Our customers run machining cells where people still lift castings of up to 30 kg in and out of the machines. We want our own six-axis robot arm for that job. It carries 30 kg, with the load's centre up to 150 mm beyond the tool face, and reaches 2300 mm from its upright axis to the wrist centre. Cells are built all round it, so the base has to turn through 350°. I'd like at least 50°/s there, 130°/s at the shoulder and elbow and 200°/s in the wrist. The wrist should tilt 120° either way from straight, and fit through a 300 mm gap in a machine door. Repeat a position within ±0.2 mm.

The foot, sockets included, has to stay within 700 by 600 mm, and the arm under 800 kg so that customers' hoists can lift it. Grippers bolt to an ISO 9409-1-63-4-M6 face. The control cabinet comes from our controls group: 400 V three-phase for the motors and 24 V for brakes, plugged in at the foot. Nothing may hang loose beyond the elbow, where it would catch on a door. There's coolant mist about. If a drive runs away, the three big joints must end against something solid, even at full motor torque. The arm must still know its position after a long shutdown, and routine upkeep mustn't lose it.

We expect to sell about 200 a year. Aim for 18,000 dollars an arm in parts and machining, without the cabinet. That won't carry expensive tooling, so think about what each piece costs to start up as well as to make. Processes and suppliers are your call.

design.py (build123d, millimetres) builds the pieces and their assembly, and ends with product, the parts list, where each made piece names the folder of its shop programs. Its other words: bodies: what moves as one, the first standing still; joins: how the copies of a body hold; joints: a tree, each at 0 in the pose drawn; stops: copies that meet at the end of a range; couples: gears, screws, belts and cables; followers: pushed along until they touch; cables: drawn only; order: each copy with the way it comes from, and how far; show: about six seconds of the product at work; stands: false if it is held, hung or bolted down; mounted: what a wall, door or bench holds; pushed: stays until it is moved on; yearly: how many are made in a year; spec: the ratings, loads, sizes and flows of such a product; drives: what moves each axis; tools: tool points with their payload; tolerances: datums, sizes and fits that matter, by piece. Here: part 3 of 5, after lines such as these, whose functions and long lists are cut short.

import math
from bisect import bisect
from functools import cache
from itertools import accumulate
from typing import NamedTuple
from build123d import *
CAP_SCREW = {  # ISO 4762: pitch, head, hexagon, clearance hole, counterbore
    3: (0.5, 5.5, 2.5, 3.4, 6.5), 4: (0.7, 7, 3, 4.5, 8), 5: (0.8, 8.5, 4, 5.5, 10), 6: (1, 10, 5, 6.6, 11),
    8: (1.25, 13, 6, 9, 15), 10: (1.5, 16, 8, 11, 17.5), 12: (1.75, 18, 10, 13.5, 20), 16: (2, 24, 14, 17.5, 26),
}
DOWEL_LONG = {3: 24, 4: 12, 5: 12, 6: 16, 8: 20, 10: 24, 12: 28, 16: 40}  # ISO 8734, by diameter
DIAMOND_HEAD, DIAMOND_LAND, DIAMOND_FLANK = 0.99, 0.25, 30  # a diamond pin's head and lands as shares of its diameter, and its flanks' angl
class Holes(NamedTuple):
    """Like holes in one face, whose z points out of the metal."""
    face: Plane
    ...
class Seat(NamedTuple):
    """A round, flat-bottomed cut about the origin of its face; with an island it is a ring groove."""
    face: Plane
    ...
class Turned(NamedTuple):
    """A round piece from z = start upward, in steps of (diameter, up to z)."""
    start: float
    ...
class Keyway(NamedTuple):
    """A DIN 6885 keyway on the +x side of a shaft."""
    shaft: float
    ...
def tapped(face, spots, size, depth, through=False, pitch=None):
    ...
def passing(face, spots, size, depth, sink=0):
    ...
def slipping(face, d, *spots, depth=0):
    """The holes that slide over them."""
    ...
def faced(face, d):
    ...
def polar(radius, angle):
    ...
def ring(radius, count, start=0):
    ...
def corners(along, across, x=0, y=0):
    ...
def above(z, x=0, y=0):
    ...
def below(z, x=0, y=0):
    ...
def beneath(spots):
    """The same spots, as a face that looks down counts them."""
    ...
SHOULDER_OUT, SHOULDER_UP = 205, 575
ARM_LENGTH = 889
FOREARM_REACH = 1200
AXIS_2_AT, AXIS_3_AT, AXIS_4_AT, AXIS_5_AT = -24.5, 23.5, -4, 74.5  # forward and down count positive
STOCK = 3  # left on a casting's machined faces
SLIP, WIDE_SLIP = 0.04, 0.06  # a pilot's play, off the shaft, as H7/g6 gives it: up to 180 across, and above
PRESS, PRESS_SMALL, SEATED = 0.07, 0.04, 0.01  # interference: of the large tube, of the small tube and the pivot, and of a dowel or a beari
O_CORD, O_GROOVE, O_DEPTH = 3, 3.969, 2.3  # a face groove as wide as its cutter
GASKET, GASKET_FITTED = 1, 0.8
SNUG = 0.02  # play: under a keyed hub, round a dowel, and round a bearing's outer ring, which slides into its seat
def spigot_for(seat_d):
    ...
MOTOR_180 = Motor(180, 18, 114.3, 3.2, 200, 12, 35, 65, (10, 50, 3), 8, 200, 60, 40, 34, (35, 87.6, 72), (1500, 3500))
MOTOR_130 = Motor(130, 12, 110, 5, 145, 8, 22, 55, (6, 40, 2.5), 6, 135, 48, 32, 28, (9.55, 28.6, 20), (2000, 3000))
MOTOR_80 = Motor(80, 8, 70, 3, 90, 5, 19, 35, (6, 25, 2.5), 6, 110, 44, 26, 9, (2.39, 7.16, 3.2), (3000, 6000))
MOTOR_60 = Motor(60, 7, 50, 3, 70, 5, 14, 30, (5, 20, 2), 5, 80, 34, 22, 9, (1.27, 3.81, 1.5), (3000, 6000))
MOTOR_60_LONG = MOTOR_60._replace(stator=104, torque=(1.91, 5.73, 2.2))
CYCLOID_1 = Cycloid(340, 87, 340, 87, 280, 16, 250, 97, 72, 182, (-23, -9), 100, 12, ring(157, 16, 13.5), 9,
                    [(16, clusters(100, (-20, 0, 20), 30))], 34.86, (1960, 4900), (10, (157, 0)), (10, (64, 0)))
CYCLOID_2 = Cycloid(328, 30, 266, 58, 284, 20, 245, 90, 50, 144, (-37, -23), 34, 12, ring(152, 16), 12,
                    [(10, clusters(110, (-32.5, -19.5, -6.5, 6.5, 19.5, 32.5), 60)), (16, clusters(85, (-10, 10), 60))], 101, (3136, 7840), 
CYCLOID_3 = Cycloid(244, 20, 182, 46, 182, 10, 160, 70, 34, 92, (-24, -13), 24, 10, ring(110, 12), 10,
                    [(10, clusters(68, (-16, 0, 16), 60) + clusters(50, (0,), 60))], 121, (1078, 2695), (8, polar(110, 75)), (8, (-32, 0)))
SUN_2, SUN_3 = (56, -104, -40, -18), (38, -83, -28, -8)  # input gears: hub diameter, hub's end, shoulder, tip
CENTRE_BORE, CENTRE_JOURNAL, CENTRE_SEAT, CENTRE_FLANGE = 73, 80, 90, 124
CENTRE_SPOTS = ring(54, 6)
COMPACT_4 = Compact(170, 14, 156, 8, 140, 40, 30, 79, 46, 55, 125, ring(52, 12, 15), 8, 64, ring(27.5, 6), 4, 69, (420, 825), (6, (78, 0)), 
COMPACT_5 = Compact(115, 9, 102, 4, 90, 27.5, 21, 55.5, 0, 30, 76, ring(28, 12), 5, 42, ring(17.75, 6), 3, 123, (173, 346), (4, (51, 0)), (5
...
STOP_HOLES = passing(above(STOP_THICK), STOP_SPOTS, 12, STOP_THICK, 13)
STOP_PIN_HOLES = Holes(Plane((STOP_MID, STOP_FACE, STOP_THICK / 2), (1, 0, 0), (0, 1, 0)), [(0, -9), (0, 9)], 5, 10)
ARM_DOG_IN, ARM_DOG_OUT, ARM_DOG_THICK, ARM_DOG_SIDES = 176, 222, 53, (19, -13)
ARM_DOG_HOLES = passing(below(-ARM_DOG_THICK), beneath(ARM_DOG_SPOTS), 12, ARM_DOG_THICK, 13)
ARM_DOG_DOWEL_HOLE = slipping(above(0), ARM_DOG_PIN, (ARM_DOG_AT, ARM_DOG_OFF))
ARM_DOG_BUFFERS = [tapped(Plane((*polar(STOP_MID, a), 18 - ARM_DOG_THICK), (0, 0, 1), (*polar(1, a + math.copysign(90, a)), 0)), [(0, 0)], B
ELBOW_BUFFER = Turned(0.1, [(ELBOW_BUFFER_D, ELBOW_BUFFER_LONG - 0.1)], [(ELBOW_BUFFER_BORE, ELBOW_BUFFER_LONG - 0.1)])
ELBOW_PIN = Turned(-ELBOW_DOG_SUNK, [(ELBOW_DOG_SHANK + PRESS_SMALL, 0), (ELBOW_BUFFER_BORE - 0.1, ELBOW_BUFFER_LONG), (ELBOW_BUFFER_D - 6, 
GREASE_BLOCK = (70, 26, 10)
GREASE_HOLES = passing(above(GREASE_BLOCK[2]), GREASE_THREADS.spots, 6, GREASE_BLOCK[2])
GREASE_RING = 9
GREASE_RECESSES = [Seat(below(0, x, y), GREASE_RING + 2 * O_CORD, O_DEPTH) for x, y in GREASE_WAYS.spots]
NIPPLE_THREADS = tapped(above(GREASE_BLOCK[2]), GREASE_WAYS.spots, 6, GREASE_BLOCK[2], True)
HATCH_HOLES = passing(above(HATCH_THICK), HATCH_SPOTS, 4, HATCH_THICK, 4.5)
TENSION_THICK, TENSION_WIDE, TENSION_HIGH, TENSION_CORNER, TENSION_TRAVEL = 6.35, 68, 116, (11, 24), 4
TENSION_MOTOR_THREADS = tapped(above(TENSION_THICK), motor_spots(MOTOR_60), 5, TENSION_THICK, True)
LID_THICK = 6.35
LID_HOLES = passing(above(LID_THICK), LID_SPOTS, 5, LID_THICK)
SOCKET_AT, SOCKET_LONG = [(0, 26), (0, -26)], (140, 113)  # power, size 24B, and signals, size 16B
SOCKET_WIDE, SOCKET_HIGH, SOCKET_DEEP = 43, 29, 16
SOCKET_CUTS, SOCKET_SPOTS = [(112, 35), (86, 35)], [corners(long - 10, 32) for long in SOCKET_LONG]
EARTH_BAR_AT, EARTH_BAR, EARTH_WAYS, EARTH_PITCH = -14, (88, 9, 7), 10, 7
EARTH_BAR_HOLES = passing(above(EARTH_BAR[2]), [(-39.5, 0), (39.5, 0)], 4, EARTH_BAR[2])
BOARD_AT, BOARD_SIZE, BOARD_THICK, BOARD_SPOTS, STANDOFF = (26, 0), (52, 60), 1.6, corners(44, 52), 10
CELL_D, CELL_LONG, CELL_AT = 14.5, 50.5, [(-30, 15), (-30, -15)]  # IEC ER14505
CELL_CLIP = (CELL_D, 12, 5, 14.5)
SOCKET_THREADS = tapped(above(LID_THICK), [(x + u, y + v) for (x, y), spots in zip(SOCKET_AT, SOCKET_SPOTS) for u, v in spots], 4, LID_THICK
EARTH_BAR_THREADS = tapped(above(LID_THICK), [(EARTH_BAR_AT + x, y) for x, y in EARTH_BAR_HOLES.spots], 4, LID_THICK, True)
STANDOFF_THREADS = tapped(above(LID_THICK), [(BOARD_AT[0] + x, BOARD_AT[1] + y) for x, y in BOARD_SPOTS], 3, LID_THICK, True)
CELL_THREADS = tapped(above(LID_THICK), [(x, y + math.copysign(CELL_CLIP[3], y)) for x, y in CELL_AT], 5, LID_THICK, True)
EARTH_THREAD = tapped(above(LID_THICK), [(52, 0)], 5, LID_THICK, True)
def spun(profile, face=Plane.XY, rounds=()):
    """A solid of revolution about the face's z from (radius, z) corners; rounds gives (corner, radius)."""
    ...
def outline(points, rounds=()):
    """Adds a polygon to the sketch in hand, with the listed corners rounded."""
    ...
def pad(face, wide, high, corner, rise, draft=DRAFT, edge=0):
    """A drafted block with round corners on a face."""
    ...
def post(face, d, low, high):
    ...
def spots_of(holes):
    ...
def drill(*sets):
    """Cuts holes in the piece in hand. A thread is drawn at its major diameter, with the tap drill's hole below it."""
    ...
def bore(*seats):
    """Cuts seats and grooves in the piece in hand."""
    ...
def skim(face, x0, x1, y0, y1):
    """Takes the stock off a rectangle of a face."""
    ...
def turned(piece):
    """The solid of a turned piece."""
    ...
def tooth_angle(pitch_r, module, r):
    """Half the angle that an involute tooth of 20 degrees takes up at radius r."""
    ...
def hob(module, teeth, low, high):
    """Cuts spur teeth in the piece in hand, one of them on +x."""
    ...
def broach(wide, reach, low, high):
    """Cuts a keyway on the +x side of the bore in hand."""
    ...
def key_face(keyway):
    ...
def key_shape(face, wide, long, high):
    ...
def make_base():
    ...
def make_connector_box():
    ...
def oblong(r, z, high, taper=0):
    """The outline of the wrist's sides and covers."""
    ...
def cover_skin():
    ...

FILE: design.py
@cache
def cover_room():
    with BuildPart() as room:
        add(oblong(WRIST_R - COVER_WALL - 0.5, -STOCK, COVER_DEEP - COVER_WALL + STOCK, COVER_SLOPE))
        fillet(room.edges().group_by(Axis.Z)[-1], COVER_EDGE - COVER_WALL)
        for spot in COVER_SPOTS:
            add(spun([(0, -STOCK), (10, -STOCK), (12, COVER_DEEP), (0, COVER_DEEP)], above(0, *spot)), mode=Mode.SUBTRACT)
    return room.part


@cache
def make_wrist_cover():
    with BuildPart() as cover:
        add(cover_skin())
        add(cover_room(), mode=Mode.SUBTRACT)
        skim(below(0), -WRIST_R - 5, WRIST_LONG + WRIST_R + 5, -WRIST_R - 5, WRIST_R + 5)
        drill(COVER_HOLES)
    return cover.part


@cache
def tilt_skin():
    nose = Plane((0, 0, 0), (0, 0, 1), (-1, 0, 0))
    with BuildPart() as skin:
        add(spun([(0, 0), (TILT_NOSE_R - 1, 0), (TILT_NOSE_R - 1, TILT_BAND - 2), (TILT_NOSE_R + 0.5, TILT_BAND), (TILT_NOSE_R + 0.5, TILT_END + STOCK), (0, TILT_END + STOCK)], nose))
        add(post(Plane.XY, 2 * BOSS_5_R + 6, -TILT_HUB_R - 5, TILT_FAR + 2), mode=Mode.SUBTRACT)  # passes the fork's boss
        add(post(Plane.XY, 2 * TILT_HUB_R, TILT_FAR + 1, TILT_NEAR + STOCK))
        add(post(Plane.XY, COMPACT_5.output_d + 8, TILT_FAR - STOCK, TILT_FAR + 2))
    return skin.part


@cache
def tilt_room():
    with BuildPart() as room:
        r, throat, neck = WAVE_6.body_d / 2 - STOCK, TILT_THROAT / 2, BEARING_6202[1] / 2 - STOCK
        add(spun([(0, 0), (neck, 0), (neck, MITRE_BACK + 14), (throat, MITRE_BACK + 14), (throat + 2, 68), (TILT_NOSE_R - 11, 80), (TILT_NOSE_R - 11, 98), (r, 106), (r, TILT_END + STOCK), (0, TILT_END + STOCK)], Plane((0, 0, 0), (0, 0, 1), (-1, 0, 0))))
        add(post(Plane.XY, TILT_CHAMBER - 2 * STOCK, TILT_FLOOR + STOCK, TILT_NEAR + STOCK))
        with BuildSketch(above(TILT_FLOOR + STOCK)):  # the hub is cored out but for the bearing's wall
            Circle(TILT_HUB_R - TILT_HUB_WALL)
            with Locations((-20, 0)):
                Rectangle(TILT_HUB_R, 2 * TILT_HUB_R, align=(Align.MAX, Align.CENTER), mode=Mode.SUBTRACT)
        extrude(amount=TRUNNION_FROM - TILT_FLOOR - STOCK)
    return room.part


@cache
def make_tilt_housing():
    with BuildPart() as tilt:
        add(tilt_skin())
        add(tilt_room(), mode=Mode.SUBTRACT)
        bore(faced(above(TILT_NEAR), 120), faced(below(TILT_FAR), 90), faced(TILT_NOSE, 120), *TILT_NEAR_SEATS, TILT_FAR_SEAT, *TILT_NOSE_SEATS)
        drill(OUTPUT_5_HOLES, TRUNNION_THREADS, CASE_6_THREADS, *TILT_DOWELS, TILT_ZERO_HOLE, *FILL_6_THREADS)
    return tilt.part


# ---------------------------------------------------------------- Turned pieces

def make_base_tube():
    return turned(TUBE_1)


def make_tube_liner():
    with BuildPart() as liner:
        add(turned(LINER))
        r = LINER_BORE / 2
        with BuildSketch(Plane.XZ):
            with Locations((r, LINER_LIP)):
                Rectangle(2 * LINER_BELL, 2 * LINER_BELL)
            with Locations((r + LINER_BELL, LINER_LIP - LINER_BELL)):
                Circle(LINER_BELL, mode=Mode.SUBTRACT)
        revolve(axis=Axis.Z, mode=Mode.SUBTRACT)
    return liner.part


def make_stop_pin():
    return turned(PIVOT)


def make_elbow_dog():
    return turned(ELBOW_PIN)


def make_elbow_buffer():
    return turned(ELBOW_BUFFER)


def make_centre_wheel():
    with BuildPart() as wheel:
        add(turned(WHEEL_1))
        hob(MODULE_1, WHEEL_1_TEETH, WHEEL_1.start, WHEEL_1_TOP)
        drill(WHEEL_1_HOLES)
    return wheel.part


def hub_keyway(motor):
    """The width and reach of the keyway in a hub on the motor's shaft."""
    return motor.key[0], motor.shaft / 2 + motor.key[2] + 0.3


def make_turret_pinion():
    with BuildPart() as pinion:
        add(turned(PINION_1))
        hob(MODULE_1, PINION_1_TEETH, PINION_1_TIP, PINION_1_NECK)
        broach(*hub_keyway(MOTOR_180), PINION_1.reliefs[0][2], PINION_1_END)
    return pinion.part


def make_roll_wheel():
    with BuildPart() as wheel:
        add(turned(WHEEL_4))
        hob(MODULE_4, WHEEL_4_TEETH, WHEEL_4.start, WHEEL_4.outside[0][1])
        drill(WHEEL_4_HOLES)
    return wheel.part


def make_roll_pinion():
    with BuildPart() as pinion:
        add(turned(PINION_4))
        hob(MODULE_4, PINION_4_TEETH, PINION_4.start, PINION_4.start + PINION_4_FACE)
        broach(*hub_keyway(MOTOR_80), PINION_4.start, PINION_4_END)
        drill(PINION_4_THREAD)
    return pinion.part


def make_elbow_tube():
    return turned(TUBE_4)


def make_roll_collar():
    with BuildPart() as collar:
        add(turned(COLLAR))
        drill(COLLAR_HOLES, COLLAR_THREADS, *COLLAR_DOWELS, COLLAR_ZERO_HOLE)
    return collar.part

def make_roll_flange():
    with BuildPart() as flange:
        add(turned(ROLL_FLANGE))
        drill(ROLL_HOLES, ROLL_SINKS, ROLL_VENT, *ROLL_DOWELS)
    return flange.part


def pulley_grooves(low, high):
    """Cuts the belt's grooves in the pulley in hand, a tooth on +y."""
    with BuildSketch(above(low), mode=Mode.PRIVATE) as grooves:
        with PolarLocations(PULLEY_D / 2 - PULLEY_GROOVE_DEEP + PULLEY_GROOVE, PULLEY_TEETH, 180 / PULLEY_TEETH):
            SlotOverall(2 * PULLEY_GROOVE, PULLEY_GROOVE)
    add(extrude(grooves.sketch, amount=high - low, dir=(0, 0, 1), mode=Mode.PRIVATE), mode=Mode.SUBTRACT)


def make_tilt_pulley():
    with BuildPart() as pulley:
        add(turned(PULLEY_5))
        pulley_grooves(PULLEY_5.start, PULLEY_5.outside[0][1])
        drill(PULLEY_5_HOLES)
    return pulley.part


def make_trunnion():
    with BuildPart() as trunnion:
        add(turned(TRUNNION))
        drill(TRUNNION_HOLES)
    return trunnion.part


def make_cross_shaft():
    with BuildPart() as shaft:
        add(turned(CROSS_SHAFT))
        add([key_shape(key_face(k), k.wide, k.long, k.wide) for k in (MITRE_KEYWAY, PULLEY_KEYWAY)], mode=Mode.SUBTRACT)
    return shaft.part


def make_input_shaft():
    with BuildPart() as shaft:
        add(turned(INPUT_SHAFT))
        add(key_shape(key_face(MITRE_KEYWAY), MITRE_KEYWAY.wide, MITRE_KEYWAY.long, MITRE_KEYWAY.wide), mode=Mode.SUBTRACT)
        drill(INPUT_SHAFT_HOLES)
    return shaft.part


def make_nose_cap():
    with BuildPart() as cap:
        add(turned(NOSE_CAP))
        drill(NOSE_CAP_HOLES, *NOSE_CAP_PINS)
    return cap.part


def make_tool_flange():
    with BuildPart() as flange:
        add(turned(TOOL_FLANGE))
        drill(TOOL_HOLES, TOOL_THREADS, TOOL_DOWEL, TOOL_ZERO_HOLE, OUTPUT_6_DOWEL)
    return flange.part


# ---------------------------------------------------------------- Milled pieces

def mirrored(*half):
    """An outline of (x, y, radius), anticlockwise, from its corners above the x axis in the order of rising x."""
    return [(x, -y, r) for x, y, r in half] + list(half[::-1])


def rounded_outline(points):
    outline([(x, y) for x, y, _ in points], [(k, r) for k, (_, _, r) in enumerate(points)])


def oblong_corners(long, wide, radius, x=0, y=0):
    return [(u, v, radius) for u, v in corners(long, wide, x, y)]


SWING_OUTLINE = mirrored((SWING_NOSE, SWING_TIP / 2, 1), (SWING_SHOULDER, SWING_TIP / 2, 7), (SWING_SHOULDER, SWING_WIDE / 2, 2), (SWING_NECK, SWING_WIDE / 2, 2),
                         (SWING_NECK + 10, SWING_TAIL_WIDE / 2, 7), (SWING_TAIL, SWING_TAIL_WIDE / 2, 2))  # inside corners are as round as the cutter
SHOE_OUTLINE = oblong_corners(SWING_TOP - SWING_LOW, SWING_TIP + 2 * SHOE_WALL, 1, (SWING_TOP + SWING_LOW) / 2)
DOG_OUTLINE = mirrored((DOG_TIP, DOG_LUG / 2 - DOG_BEVEL * math.tan(math.radians(SWING_TURN)), 2), (DOG_TIP + DOG_BEVEL, DOG_LUG / 2, 2), (DOG_FRONT, DOG_LUG / 2, 7), (DOG_FRONT, DOG_WIDE / 2, 2), (DOG_BACK, DOG_WIDE / 2, 2))
STOP_OUTLINE = oblong_corners(STOP_OUT - STOP_IN, STOP_FACE - STOP_BACK, 2, STOP_MID, (STOP_FACE + STOP_BACK) / 2)
ARM_DOG_OUTLINE = [(*polar(x / math.cos(math.radians(a)), a), 3) for x, a in ((ARM_DOG_IN, ARM_DOG_SIDES[1]), (ARM_DOG_OUT, ARM_DOG_SIDES[1]), (ARM_DOG_OUT - 14, ARM_DOG_SIDES[0]), (ARM_DOG_IN, ARM_DOG_SIDES[0]))]
GREASE_OUTLINE = oblong_corners(*GREASE_BLOCK[:2], 3)
HATCH_OUTLINE = oblong_corners(*HATCH_SIZE, 6)


def make_swing_stop():
    """It yields to the turret's dog on either side, which lets axis 1 turn nearly all round."""
    with BuildPart() as stop:
        with BuildSketch(above(SWING_LOW)):
            rounded_outline(SWING_OUTLINE)
        extrude(amount=SWING_TOP - SWING_LOW)
        for low, high in ((SWING_LOW, 0), (SWING_HIGH, SWING_TOP)):
            with Locations((SWING_NECK, 0, low)):
                Box(SWING_TAIL - SWING_NECK, SWING_WIDE, high - low, align=(Align.MIN, Align.CENTER, Align.MIN), mode=Mode.SUBTRACT)
        bore(SWING_BORE)
        drill(SWING_THREADS)
    return stop.part


def make_swing_shoe():
    """It lies open side up, with x along the swing stop's pivot."""
    with BuildPart() as shoe:
        with BuildSketch(above(-SHOE_WALL)):
            rounded_outline(SHOE_OUTLINE)
        extrude(amount=SHOE_WALL + SHOE_DEEP)
        with Locations((SWING_LOW, 0, 0)):
            Box(SWING_TOP - SWING_LOW, SWING_TIP, SHOE_DEEP, align=(Align.MIN, Align.CENTER, Align.MIN), mode=Mode.SUBTRACT)
        drill(*SHOE_HOLES)
    return shoe.part


def make_turret_dog():
    with BuildPart() as dog:
        with BuildSketch():
            rounded_outline(DOG_OUTLINE)
        extrude(amount=DOG_HIGH, dir=(0, 0, -1))
        drill(DOG_HOLES, DOG_DOWEL_HOLES)
    return dog.part


def make_shoulder_stop():
    with BuildPart() as stop:
        with BuildSketch():
            rounded_outline(STOP_OUTLINE)
        extrude(amount=STOP_THICK)
        drill(STOP_HOLES, STOP_PIN_HOLES)
    return stop.part


def make_arm_dog():
    with BuildPart() as dog:
        with BuildSketch():
            rounded_outline(ARM_DOG_OUTLINE)
        extrude(amount=ARM_DOG_THICK, dir=(0, 0, -1))
        drill(ARM_DOG_HOLES, ARM_DOG_DOWEL_HOLE, *ARM_DOG_BUFFERS)
    return dog.part


def make_grease_block():
    with BuildPart() as block:
        with BuildSketch():
            rounded_outline(GREASE_OUTLINE)
        extrude(amount=GREASE_BLOCK[2])
        drill(GREASE_HOLES, NIPPLE_THREADS)
        bore(*GREASE_RECESSES)
    return block.part


def make_plug_hatch():
    with BuildPart() as hatch:
        with BuildSketch():
            rounded_outline(HATCH_OUTLINE)
        extrude(amount=HATCH_THICK)
        drill(HATCH_HOLES)
    return hatch.part


# ---------------------------------------------------------------- Sheet pieces and the board

def make_tension_plate():
    cut_x, cut_y = TENSION_CORNER
    quarter = [(TENSION_WIDE / 2, TENSION_HIGH / 2 - cut_y), (TENSION_WIDE / 2 - cut_x, TENSION_HIGH / 2)]
    half = quarter + [(-x, y) for x, y in quarter[::-1]]
    with BuildPart() as plate:
        with BuildSketch():
            rounded_outline([(side * x, side * y, 4) for side in (1, -1) for x, y in half])
            Circle(MOTOR_60.pilot / 2 + 0.1, mode=Mode.SUBTRACT)
            with Locations(*TENSION_SPOTS):
                SlotCenterToCenter(TENSION_TRAVEL, CAP_SCREW[5][3], mode=Mode.SUBTRACT)
        extrude(amount=TENSION_THICK)
        drill(TENSION_MOTOR_THREADS)
    return plate.part


def make_connector_plate():
    with BuildPart() as plate:
        with BuildSketch():
            RectangleRounded(*LID_SIZE, 6)
            for at, cut in zip(SOCKET_AT, SOCKET_CUTS):
                with Locations(at):
                    RectangleRounded(*cut, 2, mode=Mode.SUBTRACT)
        extrude(amount=LID_THICK)
        drill(LID_HOLES, SOCKET_THREADS, EARTH_BAR_THREADS, EARTH_THREAD)
    return plate.part


def make_battery_plate():
    """It comes off with the cells, while the controller stays plugged in."""
    with BuildPart() as plate:
        with BuildSketch():
            RectangleRounded(*LID_SIZE, 6)
        extrude(amount=LID_THICK)
        drill(LID_HOLES, STANDOFF_THREADS, CELL_THREADS)
    return plate.part


def make_box_gasket():
    with BuildPart() as gasket:
        with BuildSketch():
            RectangleRounded(*LID_SIZE, 6)
            RectangleRounded(*LID_OPENING, 10, mode=Mode.SUBTRACT)
            with Locations(*LID_SPOTS):
                Circle(LID_HOLES.d / 2, mode=Mode.SUBTRACT)
        extrude(amount=GASKET)
    return gasket.part


def make_wrist_gasket():
    with BuildPart() as gasket:
        with BuildSketch():
            with Locations((WRIST_LONG / 2, 0)):
                SlotCenterToCenter(WRIST_LONG, 2 * WRIST_R - 1)
                SlotCenterToCenter(WRIST_LONG, 2 * (WRIST_R - COVER_WALL - 1.5), mode=Mode.SUBTRACT)
            with Locations(*COVER_SPOTS):
                Circle(6.5)
                Circle(COVER_HOLES.d / 2, mode=Mode.SUBTRACT)
        extrude(amount=GASKET)
    return gasket.part


def make_hatch_gasket():
    with BuildPart() as gasket:
        with BuildSketch():
            rounded_outline(HATCH_OUTLINE)
            RectangleRounded(*HATCH_OPENING, 10, mode=Mode.SUBTRACT)
            with Locations(*HATCH_SPOTS):
                Circle(HATCH_HOLES.d / 2, mode=Mode.SUBTRACT)
        extrude(amount=GASKET)
    return gasket.part


def make_wrist_grommet():
    """The plugs pass through its middle, and each cable is pushed into its own eye, which keeps the twist of axis 4 from the plugs."""
    with BuildPart() as grommet:
        with BuildSketch():
            Circle((WRIST_SPIGOT_D + GROMMET_PRESS) / 2)
            Circle(GROMMET_BORE / 2, mode=Mode.SUBTRACT)
            for lead, (x, y) in GROMMET_LAY.items():
                Rectangle(math.hypot(x, y), GROMMET_THROAT, math.degrees(math.atan2(y, x)), (Align.MIN, Align.CENTER), Mode.SUBTRACT)
                with Locations((x, y)):
                    Circle(CABLE_D[lead] / 2, mode=Mode.SUBTRACT)
        extrude(amount=GROMMET_THICK)
    return grommet.part


def make_battery_board():
    """Joins the two cells through diodes, so that either can be changed while the other keeps the encoders' count."""
    with BuildPart() as board:
        with BuildSketch():
            Rectangle(*BOARD_SIZE)
            with Locations(*BOARD_SPOTS):
                Circle(1.6, mode=Mode.SUBTRACT)
        extrude(amount=BOARD_THICK)
    return board.part


# ---------------------------------------------------------------- Servo motors: the flange on z = 0, the shaft below it, the plugs on -y

def motor_case(motor, low, high):
    """A length of the motor's square case, with its corners hollowed for the screws."""
    with BuildPart() as case:
        with BuildSketch(above(low)) as plan:
            Rectangle(motor.frame, motor.frame)
            with Locations(*corners(motor.frame, motor.frame)):
                Circle(0.23 * motor.frame + (6 if motor.frame < 100 else 0), mode=Mode.SUBTRACT)
            fillet(plan.vertices(), motor.frame / 30)
        extrude(amount=high - low)
        chamfer(case.edges().group_by(Axis.Z)[-1], motor.frame / 90)
    return case.part


def plug_spots(motor):
    """The middles of the power plug and the encoder's; the smallest motors have both at their rear end."""
    y, big, rear = -(motor.frame + motor.plug) / 2, motor.frame > 100, motor.length - motor.encoder / 2
    if motor.frame == MOTOR_60.frame:
        return (-11, y, rear), (11, y, rear)
    return (-0.1 * motor.frame * big, y, 0.85 * motor.stator), (0.14 * motor.frame * big, y, rear)


def plug_size(motor):
    return (motor.plug, motor.plug, 0.8 * motor.encoder) if motor.frame > 100 else (20, motor.plug, 14)


def add_plugs(motor, low, high):
    """Adds those that lie on this length of the motor to the piece in hand."""
    for spot in plug_spots(motor):
        if low < spot[2] < high:
            add(Solid.make_box(*plug_size(motor), Plane(Vector(spot) - Vector(plug_size(motor)) / 2)))


@cache
def make_stator(motor):
    journal, air = motor.shaft + 5.1, 0.55 * motor.frame + 1
    with BuildPart() as stator:
        add(pad(Plane.XY, motor.frame, motor.frame, motor.frame / 14, motor.flange, 0))
        add(motor_case(motor, motor.flange, motor.stator))
        add(turned(Turned(-motor.pilot_high, [(spigot_for(motor.pilot), 0), (motor.pilot + 2, 2)])))
        add_plugs(motor, 0, motor.stator)
        add(turned(Turned(-10, [(journal, motor.flange + 8), (air, motor.stator - 10), (journal, motor.stator + 1)], edge=0)), mode=Mode.SUBTRACT)
        drill(passing(above(motor.flange), motor_spots(motor), motor.screw, motor.flange))
    return stator.part


@cache
def make_rotor(motor):
    wide, long, proud = motor.key
    with BuildPart() as rotor:
        add(turned(Turned(-motor.shaft_long, [(motor.shaft - SNUG, -motor.pilot_high), (motor.shaft + 5, motor.flange + 8.1), (0.55 * motor.frame, motor.stator - 10.1),
                                              (motor.shaft + 5, motor.stator + motor.brake - 2), (motor.shaft / 3, motor.length - 8)])))
        add(key_shape(key_face(Keyway(motor.shaft, wide, 2, long, 4 + long / 2 - motor.shaft_long)), wide - SNUG, long, proud + 2))
        drill(end_thread(motor))
    return rotor.part


def end_thread(motor):
    return tapped(below(-motor.shaft_long), [(0, 0)], motor.end_thread, 2.5 * motor.end_thread + 2)


@cache
def make_brake(motor):
    with BuildPart() as brake:
        add(motor_case(motor, motor.stator, motor.stator + motor.brake))
        add(post(Plane.XY, motor.shaft + 5.2, 0, motor.length), mode=Mode.SUBTRACT)
    return brake.part


@cache
def make_encoder(motor):
    with BuildPart() as encoder:
        add(motor_case(motor, motor.stator + motor.brake, motor.length))
        add_plugs(motor, motor.stator, motor.length)
        add(post(Plane.XY, motor.shaft / 3 + 0.2, 0, motor.length - 7), mode=Mode.SUBTRACT)
    return encoder.part


# ---------------------------------------------------------------- Reducers, their cycloid and flexspline teeth undrawn

def case_holes(unit):
    return passing(above(unit.flange), unit.case_spots, unit.case_screw, unit.flange, unit.case_sink)


def carrier_threads(unit):
    return [tapped(above(unit.output), spots, size, 2 * size + 2) for size, spots in unit.output_threads]


def spigot_ring(unit):
    """Where the O-ring on the spigot lies: its bore and its height."""
    return unit.spigot_d - 2 * O_DEPTH, -unit.spigot / 2


def carrier_ring(unit):
    return unit.carrier_d - 2 - 2 * O_GROOVE


def make_cycloid_case(unit):
    d, z = spigot_ring(unit)
    nose = [(unit.nose_d, unit.nose)] if unit.nose > unit.flange else []
    bores = [(unit.carrier_d + 0.1, 0.2 * unit.nose), (unit.carrier_d - 14, 0.5 * unit.nose), (unit.carrier_d + 0.1, unit.nose)]  # the pin ring, between the main bearings
    with BuildPart() as case:
        add(turned(Turned(-unit.spigot, [(spigot_for(unit.spigot_d), 0), (unit.flange_d, unit.flange), *nose], bores, edge=1)))
        add(spun([(d / 2, z - O_GROOVE / 2), (unit.flange_d, z - O_GROOVE / 2), (unit.flange_d, z + O_GROOVE / 2), (d / 2, z + O_GROOVE / 2)]), mode=Mode.SUBTRACT)
        drill(case_holes(unit), slipping(below(0), *unit.case_dowel) if unit is CYCLOID_1 else slipping(above(unit.flange), *unit.case_dowel, depth=unit.flange))
    return case.part


def make_cycloid_carrier(unit):
    back, cranks = unit.gears[1] + 3, ring(unit.crank_circle / 2, 3, 90 if unit is CYCLOID_1 else 0)
    outside = [(unit.carrier_d - SLIP, 0.2 * unit.nose - 0.05), (unit.carrier_d - 14.2, 0.5 * unit.nose + 0.05), (spigot_for(unit.carrier_d), unit.output)]
    bores = [(CENTRE_JOURNAL + 0.05, back + 12), (unit.bore, unit.output)] if unit is CYCLOID_1 else [(unit.bore, unit.output)]
    with BuildPart() as carrier:
        add(turned(Turned(back, outside, bores, edge=1)))
        for spot in cranks:  # the crankshafts and their spur gears
            add([post(above(0, *spot), unit.crank_circle - unit.sun_d - 0.4, *unit.gears), post(above(0, *spot), unit.crank_circle / 7, unit.gears[1], back)])
            bore(Seat(above(unit.output, *spot), 0.55 * (unit.carrier_d - unit.crank_circle) + (14 if unit is CYCLOID_1 else 0), 6))
        bore(Seat(above(unit.output), carrier_ring(unit) + 2 * O_GROOVE, O_DEPTH, island=carrier_ring(unit)))
        drill(*carrier_threads(unit), slipping(above(unit.output), *unit.output_dowel))
    return carrier.part


CENTRE_THREADS = tapped(above(CENTRE_SHOULDER), CENTRE_SPOTS, 6, CENTRE_SHOULDER - CENTRE_BAND, True)


def make_centre_gear():
    """The hollow input of the first reducer."""
    foot = TURRET_SEAT - CYCLOID_1.gears[1]
    steps = [(CENTRE_JOURNAL, foot), (CYCLOID_1.sun_d, CENTRE_BAND), (CENTRE_FLANGE, CENTRE_SHOULDER), (CENTRE_SEAT - SLIP, WHEEL_1_WEB + 3),
             (CENTRE_JOURNAL + 5, CENTRE_TOP - BEARING_6816[2]), (CENTRE_JOURNAL, CENTRE_TOP)]
    with BuildPart() as gear:
        add(turned(Turned(foot - 14.9, steps, [(CENTRE_BORE, CENTRE_TOP)])))
        drill(CENTRE_THREADS)
    return gear.part


def make_input_gear(unit, sun, motor, shaft_end):
    hub, start, shoulder, tip = sun
    _, _, _, hole, sink = CAP_SCREW[motor.end_thread]
    with BuildPart() as gear:
        add(turned(Turned(start, [(hub, shoulder), (unit.sun_d, tip)], [(motor.shaft, shaft_end), (hole, tip - motor.end_thread - 1), (sink, tip)])))
        broach(*hub_keyway(motor), start, shaft_end - 2)
    return gear.part


def compact_threads(unit):
    """The tapped holes of the output and of the input."""
    return (tapped(above(unit.output), unit.output_spots, unit.output_screw, 2 * unit.output_screw),
            tapped(below(unit.input), unit.input_spots, unit.input_screw, -unit.input - unit.depth - 0.5, True))


def compact_holes(unit):
    """The holes of the housing, and of the output."""
    return ((passing(above(unit.flange), unit.spots, unit.screw, unit.flange), slipping(above(unit.flange), *unit.case_dowel, depth=unit.flange)),
            (compact_threads(unit)[0], slipping(above(unit.output), *unit.output_dowel)))


def compact_outside(unit):
    return [(spigot_for(unit.body_d), 0), (unit.flange_d, unit.flange), (spigot_for(unit.body_d), unit.output - OUTPUT_PROUD)]


def make_bearing_housing(unit):
    """A bearing reducer's pin ring, between the two roller races of its output."""
    top, race = unit.output - OUTPUT_PROUD, unit.output_d + 6
    bores = [(unit.shaft + 0.05, 6 - unit.depth), (race + 0.1, -0.5 * unit.depth), (unit.output_d - 8, 3), (race + 0.1, top - 4), (unit.output_d + 0.1, top)]
    with BuildPart() as housing:
        add(turned(Turned(-unit.depth, compact_outside(unit), bores)))
        drill(*compact_holes(unit)[0])
    return housing.part


def make_bearing_output(unit):
    """With its cycloid discs."""
    race = unit.output_d + 6
    steps = [(race, -0.5 * unit.depth - 0.05), (unit.output_d - 8.2, 3.05), (race, unit.output - OUTPUT_PROUD - 4.05), (spigot_for(unit.output_d), unit.output)]
    bores = [(unit.shaft + 0.2, -0.5 * unit.depth), (unit.shaft + 12.2, 3), (unit.shaft + 0.2, unit.output if unit.bore else 10), *[(0, unit.output)] * (not unit.bore)]
    with BuildPart() as output:
        add(turned(Turned(6.2 - unit.depth, steps, bores)))
        drill(*compact_holes(unit)[1])
    return output.part


def make_bearing_input(unit):
    """With the rollers of its eccentrics."""
    end = unit.output + 1 if unit.bore else 9
    steps = [(unit.input_d - SNUG, -unit.depth - 0.5), (unit.shaft, 0.05 - 0.5 * unit.depth), (unit.shaft + 12, 2.95), (unit.shaft, end)]
    with BuildPart() as shaft:
        add(turned(Turned(unit.input, steps, [(unit.bore, end)])))
        drill(compact_threads(unit)[1])
    return shaft.part


def make_wave_housing(unit):
    top, race = unit.output - OUTPUT_PROUD, unit.output_d + 6
    bores = [(unit.shaft + 0.05, -0.7 * unit.depth), (0.8 * unit.body_d, -0.3 * unit.depth), (unit.shaft + 0.05, 0), (unit.output_d + 0.1, 3), (race + 0.1, top - 4), (unit.output_d + 0.1, top)]
    with BuildPart() as housing:
        add(turned(Turned(-unit.depth, compact_outside(unit), bores)))
        drill(*compact_holes(unit)[0])
    return housing.part


def make_wave_output(unit):
    steps = [(unit.output_d - SLIP, 3.05), (unit.output_d + 6, unit.output - OUTPUT_PROUD - 4.05), (spigot_for(unit.output_d), unit.output)]  # the crossed-roller race
    with BuildPart() as output:
        add(turned(Turned(0.2, steps, [(unit.shaft + 0.2, unit.output)])))
        drill(*compact_holes(unit)[1])
    return output.part


def make_wave_generator(unit):
    steps = [(unit.input_d - SNUG, -unit.depth - 0.5), (unit.shaft, 0.05 - 0.7 * unit.depth), (0.8 * unit.body_d - 0.4, -0.3 * unit.depth - 0.05), (unit.shaft, unit.output + 1)]
    with BuildPart() as generator:
        add(turned(Turned(unit.input, steps, [(unit.bore, unit.output + 1)])))
        drill(compact_threads(unit)[1])
    return generator.part


# ---------------------------------------------------------------- Gears, pulleys and belts from stock

MITRE_THREAD = tapped(Plane((MITRE_HUB / 2, 0, MITRE_KEYWAY.at + 1), (0, 1, 0), (1, 0, 0)), [(0, 0)], 4, 5, True)
PULLEY_THREAD = tapped(Plane((PULLEY_HUB / 2, 0, PULLEY_FROM + 4.5), (0, 1, 0), (1, 0, 0)), [(0, 0)], 4, 8, True)


@cache
def make_mitre_gear():
    """The apex of its cones is the origin, and a tooth lies on +x."""
    pitch_r = MITRE_MODULE * MITRE_TEETH / 2
    cone = pitch_r * math.sqrt(2)
    heel = Plane((pitch_r, 0, pitch_r), (1, 0, -1), (1, 0, 1))  # x runs up the tooth on the back cone
    toe = 1 - MITRE_FACE / cone
    top, root = (heel.from_local_coords((h * MITRE_MODULE, 0)) for h in (1, -2.2))
    blank = [(MITRE_BORE / 2, root.Z * toe), (root.X * toe, root.Z * toe), (top.X * toe, top.Z * toe), (top.X, top.Z), (root.X, root.Z), (MITRE_HUB / 2, root.Z + 1),
             (MITRE_HUB / 2, MITRE_BACK - 0.5), (MITRE_HUB / 2 - 0.5, MITRE_BACK), (MITRE_BORE / 2 + 0.5, MITRE_BACK), (MITRE_BORE / 2, MITRE_BACK - 0.5)]
    flank = [polar(r, 180 / (MITRE_TEETH * math.sqrt(2)) - tooth_angle(cone, MITRE_MODULE, r) + 0.1) for r in (cone + h * MITRE_MODULE for h in (-1.25, -0.7, -0.3, 0.1, 0.6, 1.3))]
    gap = [heel.from_local_coords((x - cone, y)) for x, y in flank + beneath(flank[::-1])]
    cutter = Solid.make_loft([Wire.make_polygon([p * size for p in gap]) for size in (toe - 0.1, 1.1)], ruled=True)
    with BuildPart() as gear:
        add(spun(blank))
        with PolarLocations(0, MITRE_TEETH, 180 / MITRE_TEETH):
            add(cutter, mode=Mode.SUBTRACT)
        broach(MITRE_KEYWAY.wide, MITRE_BORE / 2 + 1.4, 0, MITRE_BACK)
        drill(MITRE_THREAD)
    return gear.part


@cache
def make_stock_pulley(flanged=True):
    """The motors' pulleys guide the belts; the driven ones have no outer flange, so that a belt slides off."""
    low, high = BELT_MID - BELT_WIDE / 2 - 1, BELT_MID + BELT_WIDE / 2 + 1 if flanged else PULLEY_TO
    steps = [(PULLEY_HUB, low - 1), (PULLEY_RIM, low), (PULLEY_D, high), (PULLEY_RIM, PULLEY_TO)] if flanged else [(PULLEY_HUB, low), (PULLEY_D, high)]
    with BuildPart() as pulley:
        add(turned(Turned(PULLEY_FROM, steps, [(MOTOR_60.shaft, PULLEY_TO)], edge=0.3)))
        pulley_grooves(low, high)
        broach(*hub_keyway(MOTOR_60), PULLEY_FROM, PULLEY_TO)
        drill(PULLEY_THREAD)
    return pulley.part


def make_belt(teeth, centres):
    """Round two like pulleys, one on the origin and one on +x."""
    wrap = math.pi * PULLEY_R
    with BuildPart() as belt:
        with BuildSketch(above(-BELT_WIDE / 2)):
            with Locations((centres / 2, 0)):
                SlotCenterToCenter(centres, 2 * (PULLEY_R + BELT_BACK))
                SlotCenterToCenter(centres, PULLEY_D, mode=Mode.SUBTRACT)
            r, spots = PULLEY_D / 2 - BELT_TOOTH + 1.5, []
            for k in range(teeth):
                half, s = divmod((k + 0.5) * BELT_PITCH, centres + wrap)
                x, y = (s, r) if s < centres else (centres + r * math.sin((s - centres) / PULLEY_R), r * math.cos((s - centres) / PULLEY_R))
                spots.append((centres - x, -y) if half else (x, y))
            with Locations(*spots):
                Circle(1.5)
        extrude(amount=BELT_WIDE)
    return belt.part


# ---------------------------------------------------------------- Standard parts

def hexagon(z, across, deep, mode=Mode.SUBTRACT):
    add(Solid.extrude(Face(Wire.make_polygon([(x, y, z) for x, y in ring(across / math.sqrt(3), 6)])), (0, 0, -deep)), mode=mode)


@cache
def make_cap_screw(size, length):
    _, head, across, _, _ = CAP_SCREW[size]
    with BuildPart() as screw:
        add(spun([(0, -length), (size / 2 - 0.4, -length), (size / 2, 0.4 - length), (size / 2, 0), (head / 2, 0), (head / 2, 0.9 * size), (head / 2 - 0.1 * size, size), (0, size)]))
        hexagon(size, across, 0.55 * size)
    return screw.part

@cache
def make_set_screw(size, length):
    with BuildPart() as screw:
        add(turned(Turned(-length, [(size, 0)], edge=0.4)))
        hexagon(0, size / 2, 2)
    return screw.part


@cache
def make_dowel(d):
    return turned(Turned(-DOWEL_LONG[d] / 2, [(d + SEATED, DOWEL_LONG[d] / 2)], edge=0.1 * d))


@cache
def make_diamond_pin(d):
    """A dowel whose free half is relieved along x, so that it bears on two lands across it."""
    half, head, land, slope = DOWEL_LONG[d] / 2, DIAMOND_HEAD * d, DIAMOND_LAND * d, math.tan(math.radians(DIAMOND_FLANK))
    ridge = (land + slope * math.sqrt(head**2 - land**2)) / 2
    with BuildPart() as pin:
        add(turned(Turned(-half, [(d + SEATED, 0), (head, half)], edge=0.1 * d)))
        with BuildSketch():
            Circle(d)
            Polygon((ridge, 0), (0, ridge / slope), (-ridge, 0), (0, -ridge / slope), mode=Mode.SUBTRACT)
        extrude(amount=half, mode=Mode.SUBTRACT)
    return pin.part


@cache
def make_washer():
    d, hole, thick = WASHER
    return spun([(hole / 2, 0), (d / 2, 0), (d / 2, thick), (hole / 2, thick)])


@cache
def make_screw_plug():
    with BuildPart() as plug:
        add(turned(Turned(-8, [(10, 0)])))
        hexagon(0, 5, 4)
    return plug.part


def make_sealing_plug():
    d, long, head, wall = SEALING_PLUG
    with BuildPart() as plug:
        add(turned(Turned(-long, [(d, 0), (head, wall)])))
        bore(Seat(below(-long), d - 2 * wall, long))
    return plug.part


@cache
def make_grease_nipple():
    with BuildPart() as nipple:
        add(spun([(1.25, -5.5), (3, -5.5), (3, 3), (2.45, 4.4), (2.45, 5.8), (3.25, 6.8), (3.25, 7.9), (1.6, 10.5), (0, 10.5), (0, 3), (1.25, 3)]))
        hexagon(3, 7, 3, Mode.ADD)
    return nipple.part


@cache
def make_standoff():
    with BuildPart() as standoff:
        Cylinder(1.5, 6, align=(Align.CENTER, Align.CENTER, Align.MAX))
        hexagon(STANDOFF, 5.5, STANDOFF, Mode.ADD)
        bore(Seat(above(STANDOFF), 3, 7))
    return standoff.part


@cache
def make_buffer(buffer):
    d, high, thread, long = buffer
    return turned(Turned(-long, [(thread, 0), (d, high)], edge=1))


@cache
def make_key(keyway):
    return key_shape(Plane.XY, keyway.wide - SNUG, keyway.long - SNUG, keyway.wide)


def race(bearing):
    return bearing[0] + 0.32 * (bearing[1] - bearing[0])


@cache
def make_inner_ring(bearing):
    d, _, wide = bearing
    return turned(Turned(0, [(race(bearing), wide)], [(d, wide)], [(race(bearing) - 2, wide / 3, 2 * wide / 3)], 0.4))


@cache
def make_outer_ring(bearing):
    """With its seals, and its balls as a ridge in the inner ring's raceway."""
    _, d, wide = bearing
    bore_d = race(bearing) + 0.1
    return turned(Turned(0, [(d, wide)], [(bore_d, wide / 3 + 0.05), (bore_d - 2, 2 * wide / 3 - 0.05), (bore_d, wide)], edge=0.4))


def make_lip_seal(seal):
    """Its open side looks up."""
    r, rim, wide = seal[0] / 2, seal[1] / 2, seal[2]
    return spun([(r + 1.5, 0), (rim - 0.5, 0), (rim, 0.7), (rim, wide - 0.7), (rim - 0.5, wide), (rim - 2.3, wide), (rim - 2.3, 2), (r + 2.4, 2), (r + 2.4, wide - 0.4), (r + 1.6, wide - 0.4), (r, 0.72 * wide), (r + 1.4, 2)])


@cache
def make_o_ring(d, cord):
    with BuildPart() as o_ring:
        Torus((d + cord) / 2, cord / 2)
    return o_ring.part


def make_circlip():
    inner = CIRCLIP_GROOVE / 2
    with BuildPart() as clip:
        with BuildSketch():
            with Locations((0, 0.44)):
                Circle(inner + 1.76)
            with Locations((-3.35, 0.6 - inner - 1.8), (3.35, 0.6 - inner - 1.8)):
                RectangleRounded(3.4, 4, 1)
                Circle(0.85, mode=Mode.SUBTRACT)
            Circle(inner, mode=Mode.SUBTRACT)
            Rectangle(3.3, 2 * inner, align=(Align.CENTER, Align.MAX), mode=Mode.SUBTRACT)
        extrude(amount=CIRCLIP_THICK)
    return clip.part


@cache
def make_p_clip(clip):
    """The screw is on the origin, and the bundle runs along y on its -x side."""
    d, band, screw, reach = clip
    with BuildPart() as p_clip:
        with BuildSketch(Plane.XZ):
            with Locations((-reach, d / 2 + CLIP_LINER)):
                Circle(d / 2 + CLIP_LINER)
            with Locations((-reach, 0)):
                Rectangle(reach + band / 2, CLIP_LEGS, align=(Align.MIN, Align.MIN))
            with Locations((-reach, d / 2 + CLIP_LINER)):
                Circle(d / 2, mode=Mode.SUBTRACT)
        extrude(amount=band / 2, both=True)
        bore(Seat(above(CLIP_LEGS), screw + 0.4, CLIP_LEGS))
    return p_clip.part


@cache
def make_cell():
    return turned(Turned(-CELL_LONG / 2, [(CELL_D, CELL_LONG / 2 - 1.2), (5, CELL_LONG / 2)], edge=0.4))


@cache
def make_entry():
    """It holds the conduit's end, and its cord grip the cables."""
    with BuildPart() as fitting:
        add(pad(Plane.XY, *ENTRY_SIZE, 4, ENTRY_THICK, 0))
        add(turned(Turned(0, [(ENTRY_NECK, ENTRY_HIGH)], edge=1)))
        drill(ENTRY_HOLES, Holes(above(ENTRY_HIGH), [(0, 0)], CONDUIT_BORE, ENTRY_HIGH, sink_d=ENTRY_MOUTH, sink=ENTRY_GRIP))
    return fitting.part


def earth_way(k):
    return EARTH_PITCH * (k - (EARTH_WAYS - 1) / 2)


def make_earth_bar():
    with BuildPart() as bar:
        Box(*EARTH_BAR, align=(Align.CENTER, Align.CENTER, Align.MIN))
        add([post(above(EARTH_BAR[2], earth_way(k)), 6, 0, 3) for k in range(EARTH_WAYS)])
        drill(EARTH_BAR_HOLES)
    return bar.part


@cache
def make_ring_terminal():
    with BuildPart() as terminal:
        with BuildSketch():
            Circle(5)
            Rectangle(16, 5, align=(Align.MIN, Align.CENTER))
            Circle(2.65, mode=Mode.SUBTRACT)
        extrude(amount=0.8)
        add(post(Plane((0, 0, 2.8), (0, 1, 0), (1, 0, 0)), 5.4, 8, 16))
    return terminal.part


def make_socket(k):
    """A bulkhead housing with its insert and locking levers."""
    long, wide = SOCKET_CUTS[k]
    with BuildPart() as socket:
        add(pad(Plane.XY, SOCKET_LONG[k], SOCKET_WIDE, 4, 4, 0))
        add(pad(Plane.XY, long + 7, SOCKET_WIDE, 5, SOCKET_HIGH - 4, 0))
        add(pad(above(-SOCKET_DEEP), long - 4, wide - 2, 3, SOCKET_DEEP + SOCKET_HIGH, 0))
        add(pad(above(SOCKET_HIGH - 14), long - 10, wide - 8, 2, 14, 0), mode=Mode.SUBTRACT)
        with BuildSketch(above(SOCKET_HIGH - 14)):
            with GridLocations(*((8.5, 9, 11, 3), (7, 6, 10, 4))[k]):
                Circle(1.25)
        extrude(amount=10)
        with Locations((long / 2 + 5, 0, 17), (-long / 2 - 5, 0, 17)):
            Box(4, 20, 12)
        drill(passing(above(4), SOCKET_SPOTS[k], 4, 4))
    return socket.part


# ---------------------------------------------------------------- Where the links and drives stand

WORLD, FLIP, HALF_TURN = Location(), Rot(180, 0, 0), Rot(0, 0, 180)
SHOULDER = Location(Plane((-SHOULDER_OUT, 0, SHOULDER_UP), (1, 0, 0), (0, -1, 0)))
ARM = SHOULDER * Rot(0, 0, 90 + AXIS_2_AT)
ELBOW = ARM * Pos(ARM_LENGTH, 0, 0) * Rot(0, 0, AXIS_3_AT - 90)
NOSE = ELBOW * forward(0).location
ROLL = NOSE * Rot(0, 0, -AXIS_4_AT)
FOREARM = ROLL * Pos(0, 0, ROLL_TO)
WRIST = ROLL * Pos(0, 0, FOREARM_REACH) * Rot(0, 90, 0)
TILT = WRIST * Rot(0, 0, AXIS_5_AT)
TOOL = TILT * Rot(0, -90, 0)
SIDES = [WRIST, WRIST * FLIP]

UNIT_1 = below(TURRET_SEAT).location
UNIT_2, CARRIER_2 = REDUCER_2_FACE.location, ARM * Pos(0, 0, -REDUCER_2_SEAT)
UNIT_3, CARRIER_3 = ELBOW * Pos(0, 0, REDUCER_3_SEAT), ARM * Pos(ARM_LENGTH, 0, REDUCER_3_SEAT)
UNIT_4, UNIT_5, UNIT_6 = NOSE * Pos(0, 0, REDUCER_4_SEAT), WRIST * Pos(0, 0, REDUCER_5_SEAT), TOOL * Pos(0, 0, TILT_END)
CENTRE = Rot(0, 0, MOTOR_1_ANGLE)
MITRE_6 = TOOL * Rot(0, 0, 180 / MITRE_TEETH + AXIS_5_AT)

MOTORS = {1: MOTOR_180, 2: MOTOR_180, 3: MOTOR_130, 4: MOTOR_80, 5: MOTOR_60_LONG, 6: MOTOR_60}
STATOR = {1: MOTOR_1_FACE.location, 2: MOTOR_2_FACE.location, 3: ELBOW * MOTOR_3_FACE.location * HALF_TURN, 4: ELBOW * MOTOR_4_FACE.location * Rot(0, 0, 90),
          5: WRIST * Pos(MOTOR_5_AT, 0, -WRIST_SIDE), 6: WRIST * Pos(MOTOR_6_AT, 0, WRIST_SIDE) * Rot(0, 180, 0)}
ROTOR = {n: STATOR[n] * Rot(0, 0, turn) for n, turn in zip(STATOR, (MOTOR_1_ANGLE, 180, 180, 180 / PINION_4_TEETH, 180 / PULLEY_TEETH, 180 / PULLEY_TEETH))}
PULLEYS = [WRIST] + [ROTOR[n] * FLIP * Pos(0, 0, -WRIST_SIDE) for n in (5, 6)]

LID, BATTERY_LID = (face.offset(GASKET_FITTED).location for face in LID_FACES)
IN_LID, IN_BATTERY_LID = LID * FLIP, BATTERY_LID * FLIP
STOPS = [STOP_SEAT_FACE.location * Rot(0, 0, STOP_ANGLES[0]) * Pos(2 * STOP_MID, 0) * HALF_TURN, STOP_SEAT_FACE.location * Rot(0, 0, STOP_ANGLES[1])]
ARM_DOG, ELBOW_DOG, TURRET_DOG = ARM * Pos(0, 0, ARM_DOG_SEAT), ARM * ELBOW_DOG_FACE.location, Pos(0, 0, TURRET_SEAT)
PIVOT_FOOT, SWING = Pos(SWING_AT, 0, SWING_FLOOR), Pos(SWING_AT, 0, SWING_FLOOR + 0.1)
SHOE = SWING * Plane((SWING_NOSE, 0, 0), (0, 0, 1), (1, 0, 0)).location
LINERS = [Pos(0, 0, TUBE_1_TOP), below(DECK_UNDER).location]
PINION_RINGS = Pos(*MOTOR_1_AT, PINION_BEARING)
COVERS = [side * Pos(0, 0, WRIST_SIDE + GASKET_FITTED) for side in SIDES]
HATCH = WRIST * HATCH_FACE.offset(GASKET_FITTED).location
GROMMET = WRIST * WRIST_REAR.offset(-FOREARM_SPIGOT - (GROMMET_THICK + GROMMET_FITTED) / 2).location
BOARD = IN_BATTERY_LID * Pos(*BOARD_AT, STANDOFF)
EARTHS = [IN_LID * Pos(*beneath(EARTH_THREAD.spots)[0]) * HALF_TURN, spots_of(BASE_EARTH_THREAD)[0] * Rot(0, 0, -90), ARM * ARM_EARTH.location * HALF_TURN]
BAR = IN_LID * Pos(EARTH_BAR_AT, 0)
ENTRIES = [ARM * face.location for face in ARM_ENTRIES]


def over(frame, *sets, lift=0):
    """The places of screws that bear on these holes."""
    return [frame * spot * Pos(0, 0, lift) for holes in sets for spot in spots_of(holes)]


CELL_CLIPS = [IN_BATTERY_LID * Pos(x, y) * Rot(0, 0, math.copysign(90, y)) for x, y in CELL_THREADS.spots]
CLIPS = over(WORLD, TURRET_CLIP_THREADS) + over(ELBOW, RIM_CLIP_THREAD, ELBOW_CLIP_THREAD) + [CLIP_POST.location * Rot(0, 0, BASE_CLIP_TURN)]
WASHERS = over(FOREARM, FOREARM_HOLES)


def motor_screws(n):
    return [STATOR[n] * Pos(x, y, MOTORS[n].flange) for x, y in motor_spots(MOTORS[n])]


SCREWS = {  # body, size, length, places; grade 12.9, each set with thread locker
    "Base screw": ("base", 16, 45, over(WORLD, CARRIER_1_HOLES)),
    "Box screw": ("base", 10, 30, over(WORLD, BOX_HOLES)),
    "Base clip screw": ("base", 8, 16, [CLIPS[4] * Pos(0, 0, CLIP_LEGS)]),
    "Plate screw": ("base", 5, 14, over(LID, LID_HOLES) + over(BATTERY_LID, LID_HOLES)),
    "Socket screw": ("base", 4, 10, over(LID, SOCKET_THREADS, lift=4)),
    "Board screw": ("base", 3, 6, [BOARD * Pos(x, y, BOARD_THICK) for x, y in BOARD_SPOTS]),
    "Cell clip screw": ("base", 5, 8, [clip * Pos(0, 0, CLIP_LEGS) for clip in CELL_CLIPS]),
    "Plate earth screw": ("base", 5, 6, [EARTHS[0] * Pos(0, 0, 0.8)]),
    "Base earth screw": ("base", 5, 8, [EARTHS[1] * Pos(0, 0, 0.8)]),
    "Earth bar screw": ("base", 4, 12, over(BAR, EARTH_BAR_HOLES)),
    "Near shoe screw": ("swing stop", 4, 8, over(SHOE, SHOE_HOLES[0])),
    "Far shoe screw": ("swing stop", 4, 8, over(SHOE, SHOE_HOLES[1])),
    "Turret screw": ("turret", 12, 95, over(UNIT_1, case_holes(CYCLOID_1))),
    "Centre wheel screw": ("centre gear", 6, 20, over(CENTRE, WHEEL_1_HOLES)),
    "Turret pinion screw": ("rotor 1", 8, 80, [ROTOR[1] * below(PINION_1.inside[0][1]).location]),
    "Turret motor screw": ("turret", 12, 35, motor_screws(1)),
    "Turret dog screw": ("turret", 10, 45, over(TURRET_DOG, DOG_HOLES)),
    "Grease block screw": ("turret", 6, 20, over(GREASE_FACE.location, GREASE_HOLES)),
    "Turret clip screw": ("turret", 6, 12, [clip * Pos(0, 0, CLIP_LEGS) for clip in CLIPS[:2]]),
    "Shoulder ring screw": ("turret", 12, 40, over(UNIT_2, case_holes(CYCLOID_2))),
    "Shoulder motor screw": ("turret", 12, 35, motor_screws(2)),
    "Shoulder gear screw": ("rotor 2", 8, 35, [UNIT_2 * Pos(0, 0, SUN_2[3] - 9)]),
    "Shoulder stop screw": ("turret", 12, 50, [place for stop in STOPS for place in over(stop, STOP_HOLES)]),
    "Shoulder outer screw": ("lower arm", 10, 50, over(ARM, CARRIER_2_HOLES[0])),
    "Shoulder inner screw": ("lower arm", 16, 50, over(ARM, CARRIER_2_HOLES[1])),
    "Arm dog screw": ("lower arm", 12, 55, over(ARM_DOG, ARM_DOG_HOLES)),
    "Arm earth screw": ("lower arm", 5, 8, [EARTHS[2] * Pos(0, 0, 0.8)]),
    "Arm entry screw": ("lower arm", 5, 20, [place for entry in ENTRIES for place in over(entry, ENTRY_HOLES)]),
    "Elbow carrier screw": ("lower arm", 10, 55, over(ARM, CARRIER_3_HOLES)),
    "Elbow ring screw": ("elbow", 10, 25, over(UNIT_3, case_holes(CYCLOID_3))),
    "Elbow motor screw": ("elbow", 8, 25, motor_screws(3)),
    "Elbow gear screw": ("rotor 3", 6, 35, [UNIT_3 * Pos(0, 0, SUN_3[3] - 7)]),
    "Drum clip screw": ("elbow", 6, 12, [CLIPS[2] * Pos(0, 0, CLIP_LEGS)]),
    "Elbow clip screw": ("elbow", 6, 12, [CLIPS[3] * Pos(0, 0, CLIP_LEGS)]),
    "Roll reducer screw": ("elbow", 8, 30, over(ELBOW, CASE_4_THREADS, lift=COMPACT_4.flange)),
    "Roll motor screw": ("elbow", 5, 16, motor_screws(4)),
    "Roll wheel screw": ("roll input", 4, 16, over(NOSE, WHEEL_4_HOLES)),
    "Collar screw": ("forearm", 8, 30, over(ROLL, COLLAR_HOLES)),
    "Roll flange screw": ("forearm", 5, 20, over(ROLL, ROLL_HOLES)),
    "Forearm screw": ("forearm", 8, 55, over(ROLL, ROLL_SINKS)),
    "Wrist screw": ("forearm", 8, 40, over(FOREARM, FOREARM_HOLES, lift=WASHER[2])),
    "Tilt reducer screw": ("forearm", 4, 16, over(WRIST, CASE_5_THREADS, lift=COMPACT_5.flange)),
    "Tilt motor screw": ("forearm", 5, 12, motor_screws(5)),
    "Flange motor screw": ("forearm", 5, 12, motor_screws(6)),
    "Near tension screw": ("forearm", 5, 14, over(WRIST, TENSION_THREADS[0], lift=TENSION_THICK)),
    "Far tension screw": ("forearm", 5, 14, over(WRIST, TENSION_THREADS[1], lift=TENSION_THICK)),
    "Near cover screw": ("forearm", 4, 16, over(COVERS[0], COVER_HOLES)),
    "Far cover screw": ("forearm", 4, 16, over(COVERS[1], COVER_HOLES)),
    "Hatch screw": ("forearm", 4, 12, over(HATCH, HATCH_HOLES)),
    "Tilt pulley screw": ("tilt input", 3, 12, over(WRIST, PULLEY_5_HOLES)),
    "Tilt housing screw": ("tilt", 5, 18, over(TILT, OUTPUT_5_HOLES)),
    "Trunnion screw": ("tilt", 4, 20, over(TILT, TRUNNION_HOLES)),
    "Nose screw": ("tilt", 3, 20, over(TOOL, NOSE_CAP_HOLES)),
    "Input shaft screw": ("flange input", 3, 10, over(MITRE_6, INPUT_SHAFT_HOLES)),
    "Tool flange screw": ("flange", 4, 20, over(TOOL, TOOL_HOLES)),
}
DOWELS = {  # body, the piece that it is pressed into, that piece's place, holes
    "Box dowel": ("base", "Base", WORLD, NECK_DOWELS),
    "Turret carrier dowel": ("base", "Base", WORLD, CARRIER_1_DOWEL),
    "Turret case dowel": ("turret", "Turret", WORLD, CASE_1_DOWEL),
    "Turret dog dowel": ("turret", "Turret", WORLD, DOG_DOWELS),
    "Shoulder case dowel": ("turret", "Turret", WORLD, CASE_2_DOWEL),
    "Shoulder carrier dowel": ("lower arm", "Lower arm", ARM, ARM_DOWELS[0]),
    "Elbow carrier dowel": ("lower arm", "Lower arm", ARM, ARM_DOWELS[1]),
    "Arm dog dowel": ("lower arm", "Lower arm", ARM, ARM_DOWELS[2]),
    "Elbow case dowel": ("elbow", "Elbow housing", ELBOW, CASE_3_DOWEL),
    "Roll reducer dowel": ("elbow", "Elbow housing", ELBOW, CASE_4_DOWEL),
    "Collar dowel": ("forearm", "Roll collar", ROLL, COLLAR_DOWELS[0]),
    "Roll flange dowel": ("forearm", "Roll collar", ROLL, COLLAR_DOWELS[1]),
    "Forearm dowel": ("forearm", "Roll flange", ROLL, ROLL_DOWELS[1]),
    "Wrist dowel": ("forearm", "Wrist body", WRIST, WRIST_DOWELS[0]),
    "Tilt reducer dowel": ("forearm", "Wrist body", WRIST, WRIST_DOWELS[1]),
    "Tilt housing dowel": ("tilt", "Tilt housing", TILT, TILT_DOWELS[0]),
    "Nose dowel": ("tilt", "Tilt housing", TILT, TILT_DOWELS[1]),
    "Tool flange dowel": ("flange", "Tool flange", TOOL, OUTPUT_6_DOWEL),
}
ROUND_DOWELS = ("Box dowel", "Turret dog dowel", "Arm dog dowel", "Tilt housing dowel")  # these carry load in shear
# The others only clock a flange that its pilot centres: they are diamond pins, pressed in with their ridges toward and away from the axis
SET_SCREWS = {
    "Pinion set screw": over(ROTOR[4], PINION_4_THREAD),
    "Mitre set screw": [place for frame in (WRIST, MITRE_6) for place in over(frame, MITRE_THREAD, lift=0.2)],
    "Pulley set screw": [place for frame in PULLEYS for place in over(frame, PULLEY_THREAD, lift=-1)],
}
PLUGS = over(WORLD, DRAIN_THREAD, FILL_2_THREAD) + over(ARM, *ARM_PLUG_THREADS) + over(ELBOW, FILL_3_THREAD, FILL_4_THREADS) + over(TILT, *FILL_6_THREADS, lift=-0.5)
SQUEEZE = O_DEPTH - O_CORD / 2  # an O-ring's middle lies so far under its face

O_RINGS = {  # bore, cord, places; flange sealant closes the screw holes that lie inside a ring, and the joints of the trunnion and of the wrist's three reducers
    "Grease block O-ring": (GREASE_RING, O_CORD, [GREASE_FACE.location * Pos(x, y, SQUEEZE) for x, y in GREASE_WAYS.spots]),
    "Large motor O-ring": (MOTOR_180.pilot + 6.7, O_CORD, [STATOR[n] * Pos(0, 0, -SQUEEZE) for n in (1, 2)]),
    "Elbow motor O-ring": (MOTOR_130.pilot, O_CORD, [STATOR[3] * Pos(0, 0, -SQUEEZE)]),
    "Roll motor O-ring": (MOTOR_80.pilot, SMALL_CORD, [STATOR[4] * Pos(0, 0, SMALL_CORD / 2 - SMALL_DEPTH)]),
    **{f"{name} case O-ring": (spigot_ring(unit)[0] - 0.4, O_CORD, [case * Pos(0, 0, spigot_ring(unit)[1])]) for name, unit, case in (("Turret", CYCLOID_1, UNIT_1), ("Shoulder", CYCLOID_2, UNIT_2), ("Elbow", CYCLOID_3, UNIT_3))},
    **{f"{name} carrier O-ring": (round(carrier_ring(unit) + 1), O_CORD, [carrier * Pos(0, 0, unit.output - SQUEEZE)]) for name, unit, carrier in (("Turret", CYCLOID_1, UNIT_1), ("Shoulder", CYCLOID_2, CARRIER_2), ("Elbow", CYCLOID_3, CARRIER_3))},
}
TRUNNION_BEARINGS = [WRIST * Pos(0, 0, z) for z in (TRUNNION_FROM, TRUNNION_TO - BEARING_6002[2])]


def screws(name):
    _, size, length, places = SCREWS[name]
    return [place * make_cap_screw(size, length) for place in places]


def o_rings(name):
    d, cord, places = O_RINGS[name]
    return [place * make_o_ring(d, cord) for place in places]


def dowels(name):
    _, _, frame, holes = DOWELS[name]
    if name not in ROUND_DOWELS:
        return [place * Rot(0, 0, math.degrees(math.atan2(y, x))) * make_diamond_pin(round(holes.d)) for place, (x, y) in zip(over(frame, holes), holes.spots)]
    return [place * make_dowel(round(holes.d)) for place in over(frame, holes)]


if __name__ == "__main__":
    assembly = Compound(children=[
        make_base(),  # Base-1
        make_connector_box(),  # Connector box-1
        make_base_tube(),  # Base tube-1
        *[place * make_tube_liner() for place in LINERS],  # Tube liner
        CLIPS[4] * make_p_clip(BASE_CLIP),  # Base clip-1
        *[face.offset((GASKET_FITTED - GASKET) / 2).location * make_box_gasket() for face in LID_FACES],  # Box gasket
        LID * make_connector_plate(),  # Connector plate-1
        BATTERY_LID * make_battery_plate(),  # Battery plate-1
        LID * Pos(*SOCKET_AT[0], LID_THICK) * make_socket(0),  # Power socket-1
        LID * Pos(*SOCKET_AT[1], LID_THICK) * make_socket(1),  # Signal socket-1
        BAR * make_earth_bar(),  # Earth bar-1
        *[BOARD * Pos(x, y, -STANDOFF) * make_standoff() for x, y in BOARD_SPOTS],  # Standoff
        BOARD * make_battery_board(),  # Battery board-1
        *[place * make_p_clip(CELL_CLIP) for place in CELL_CLIPS],  # Cell clip
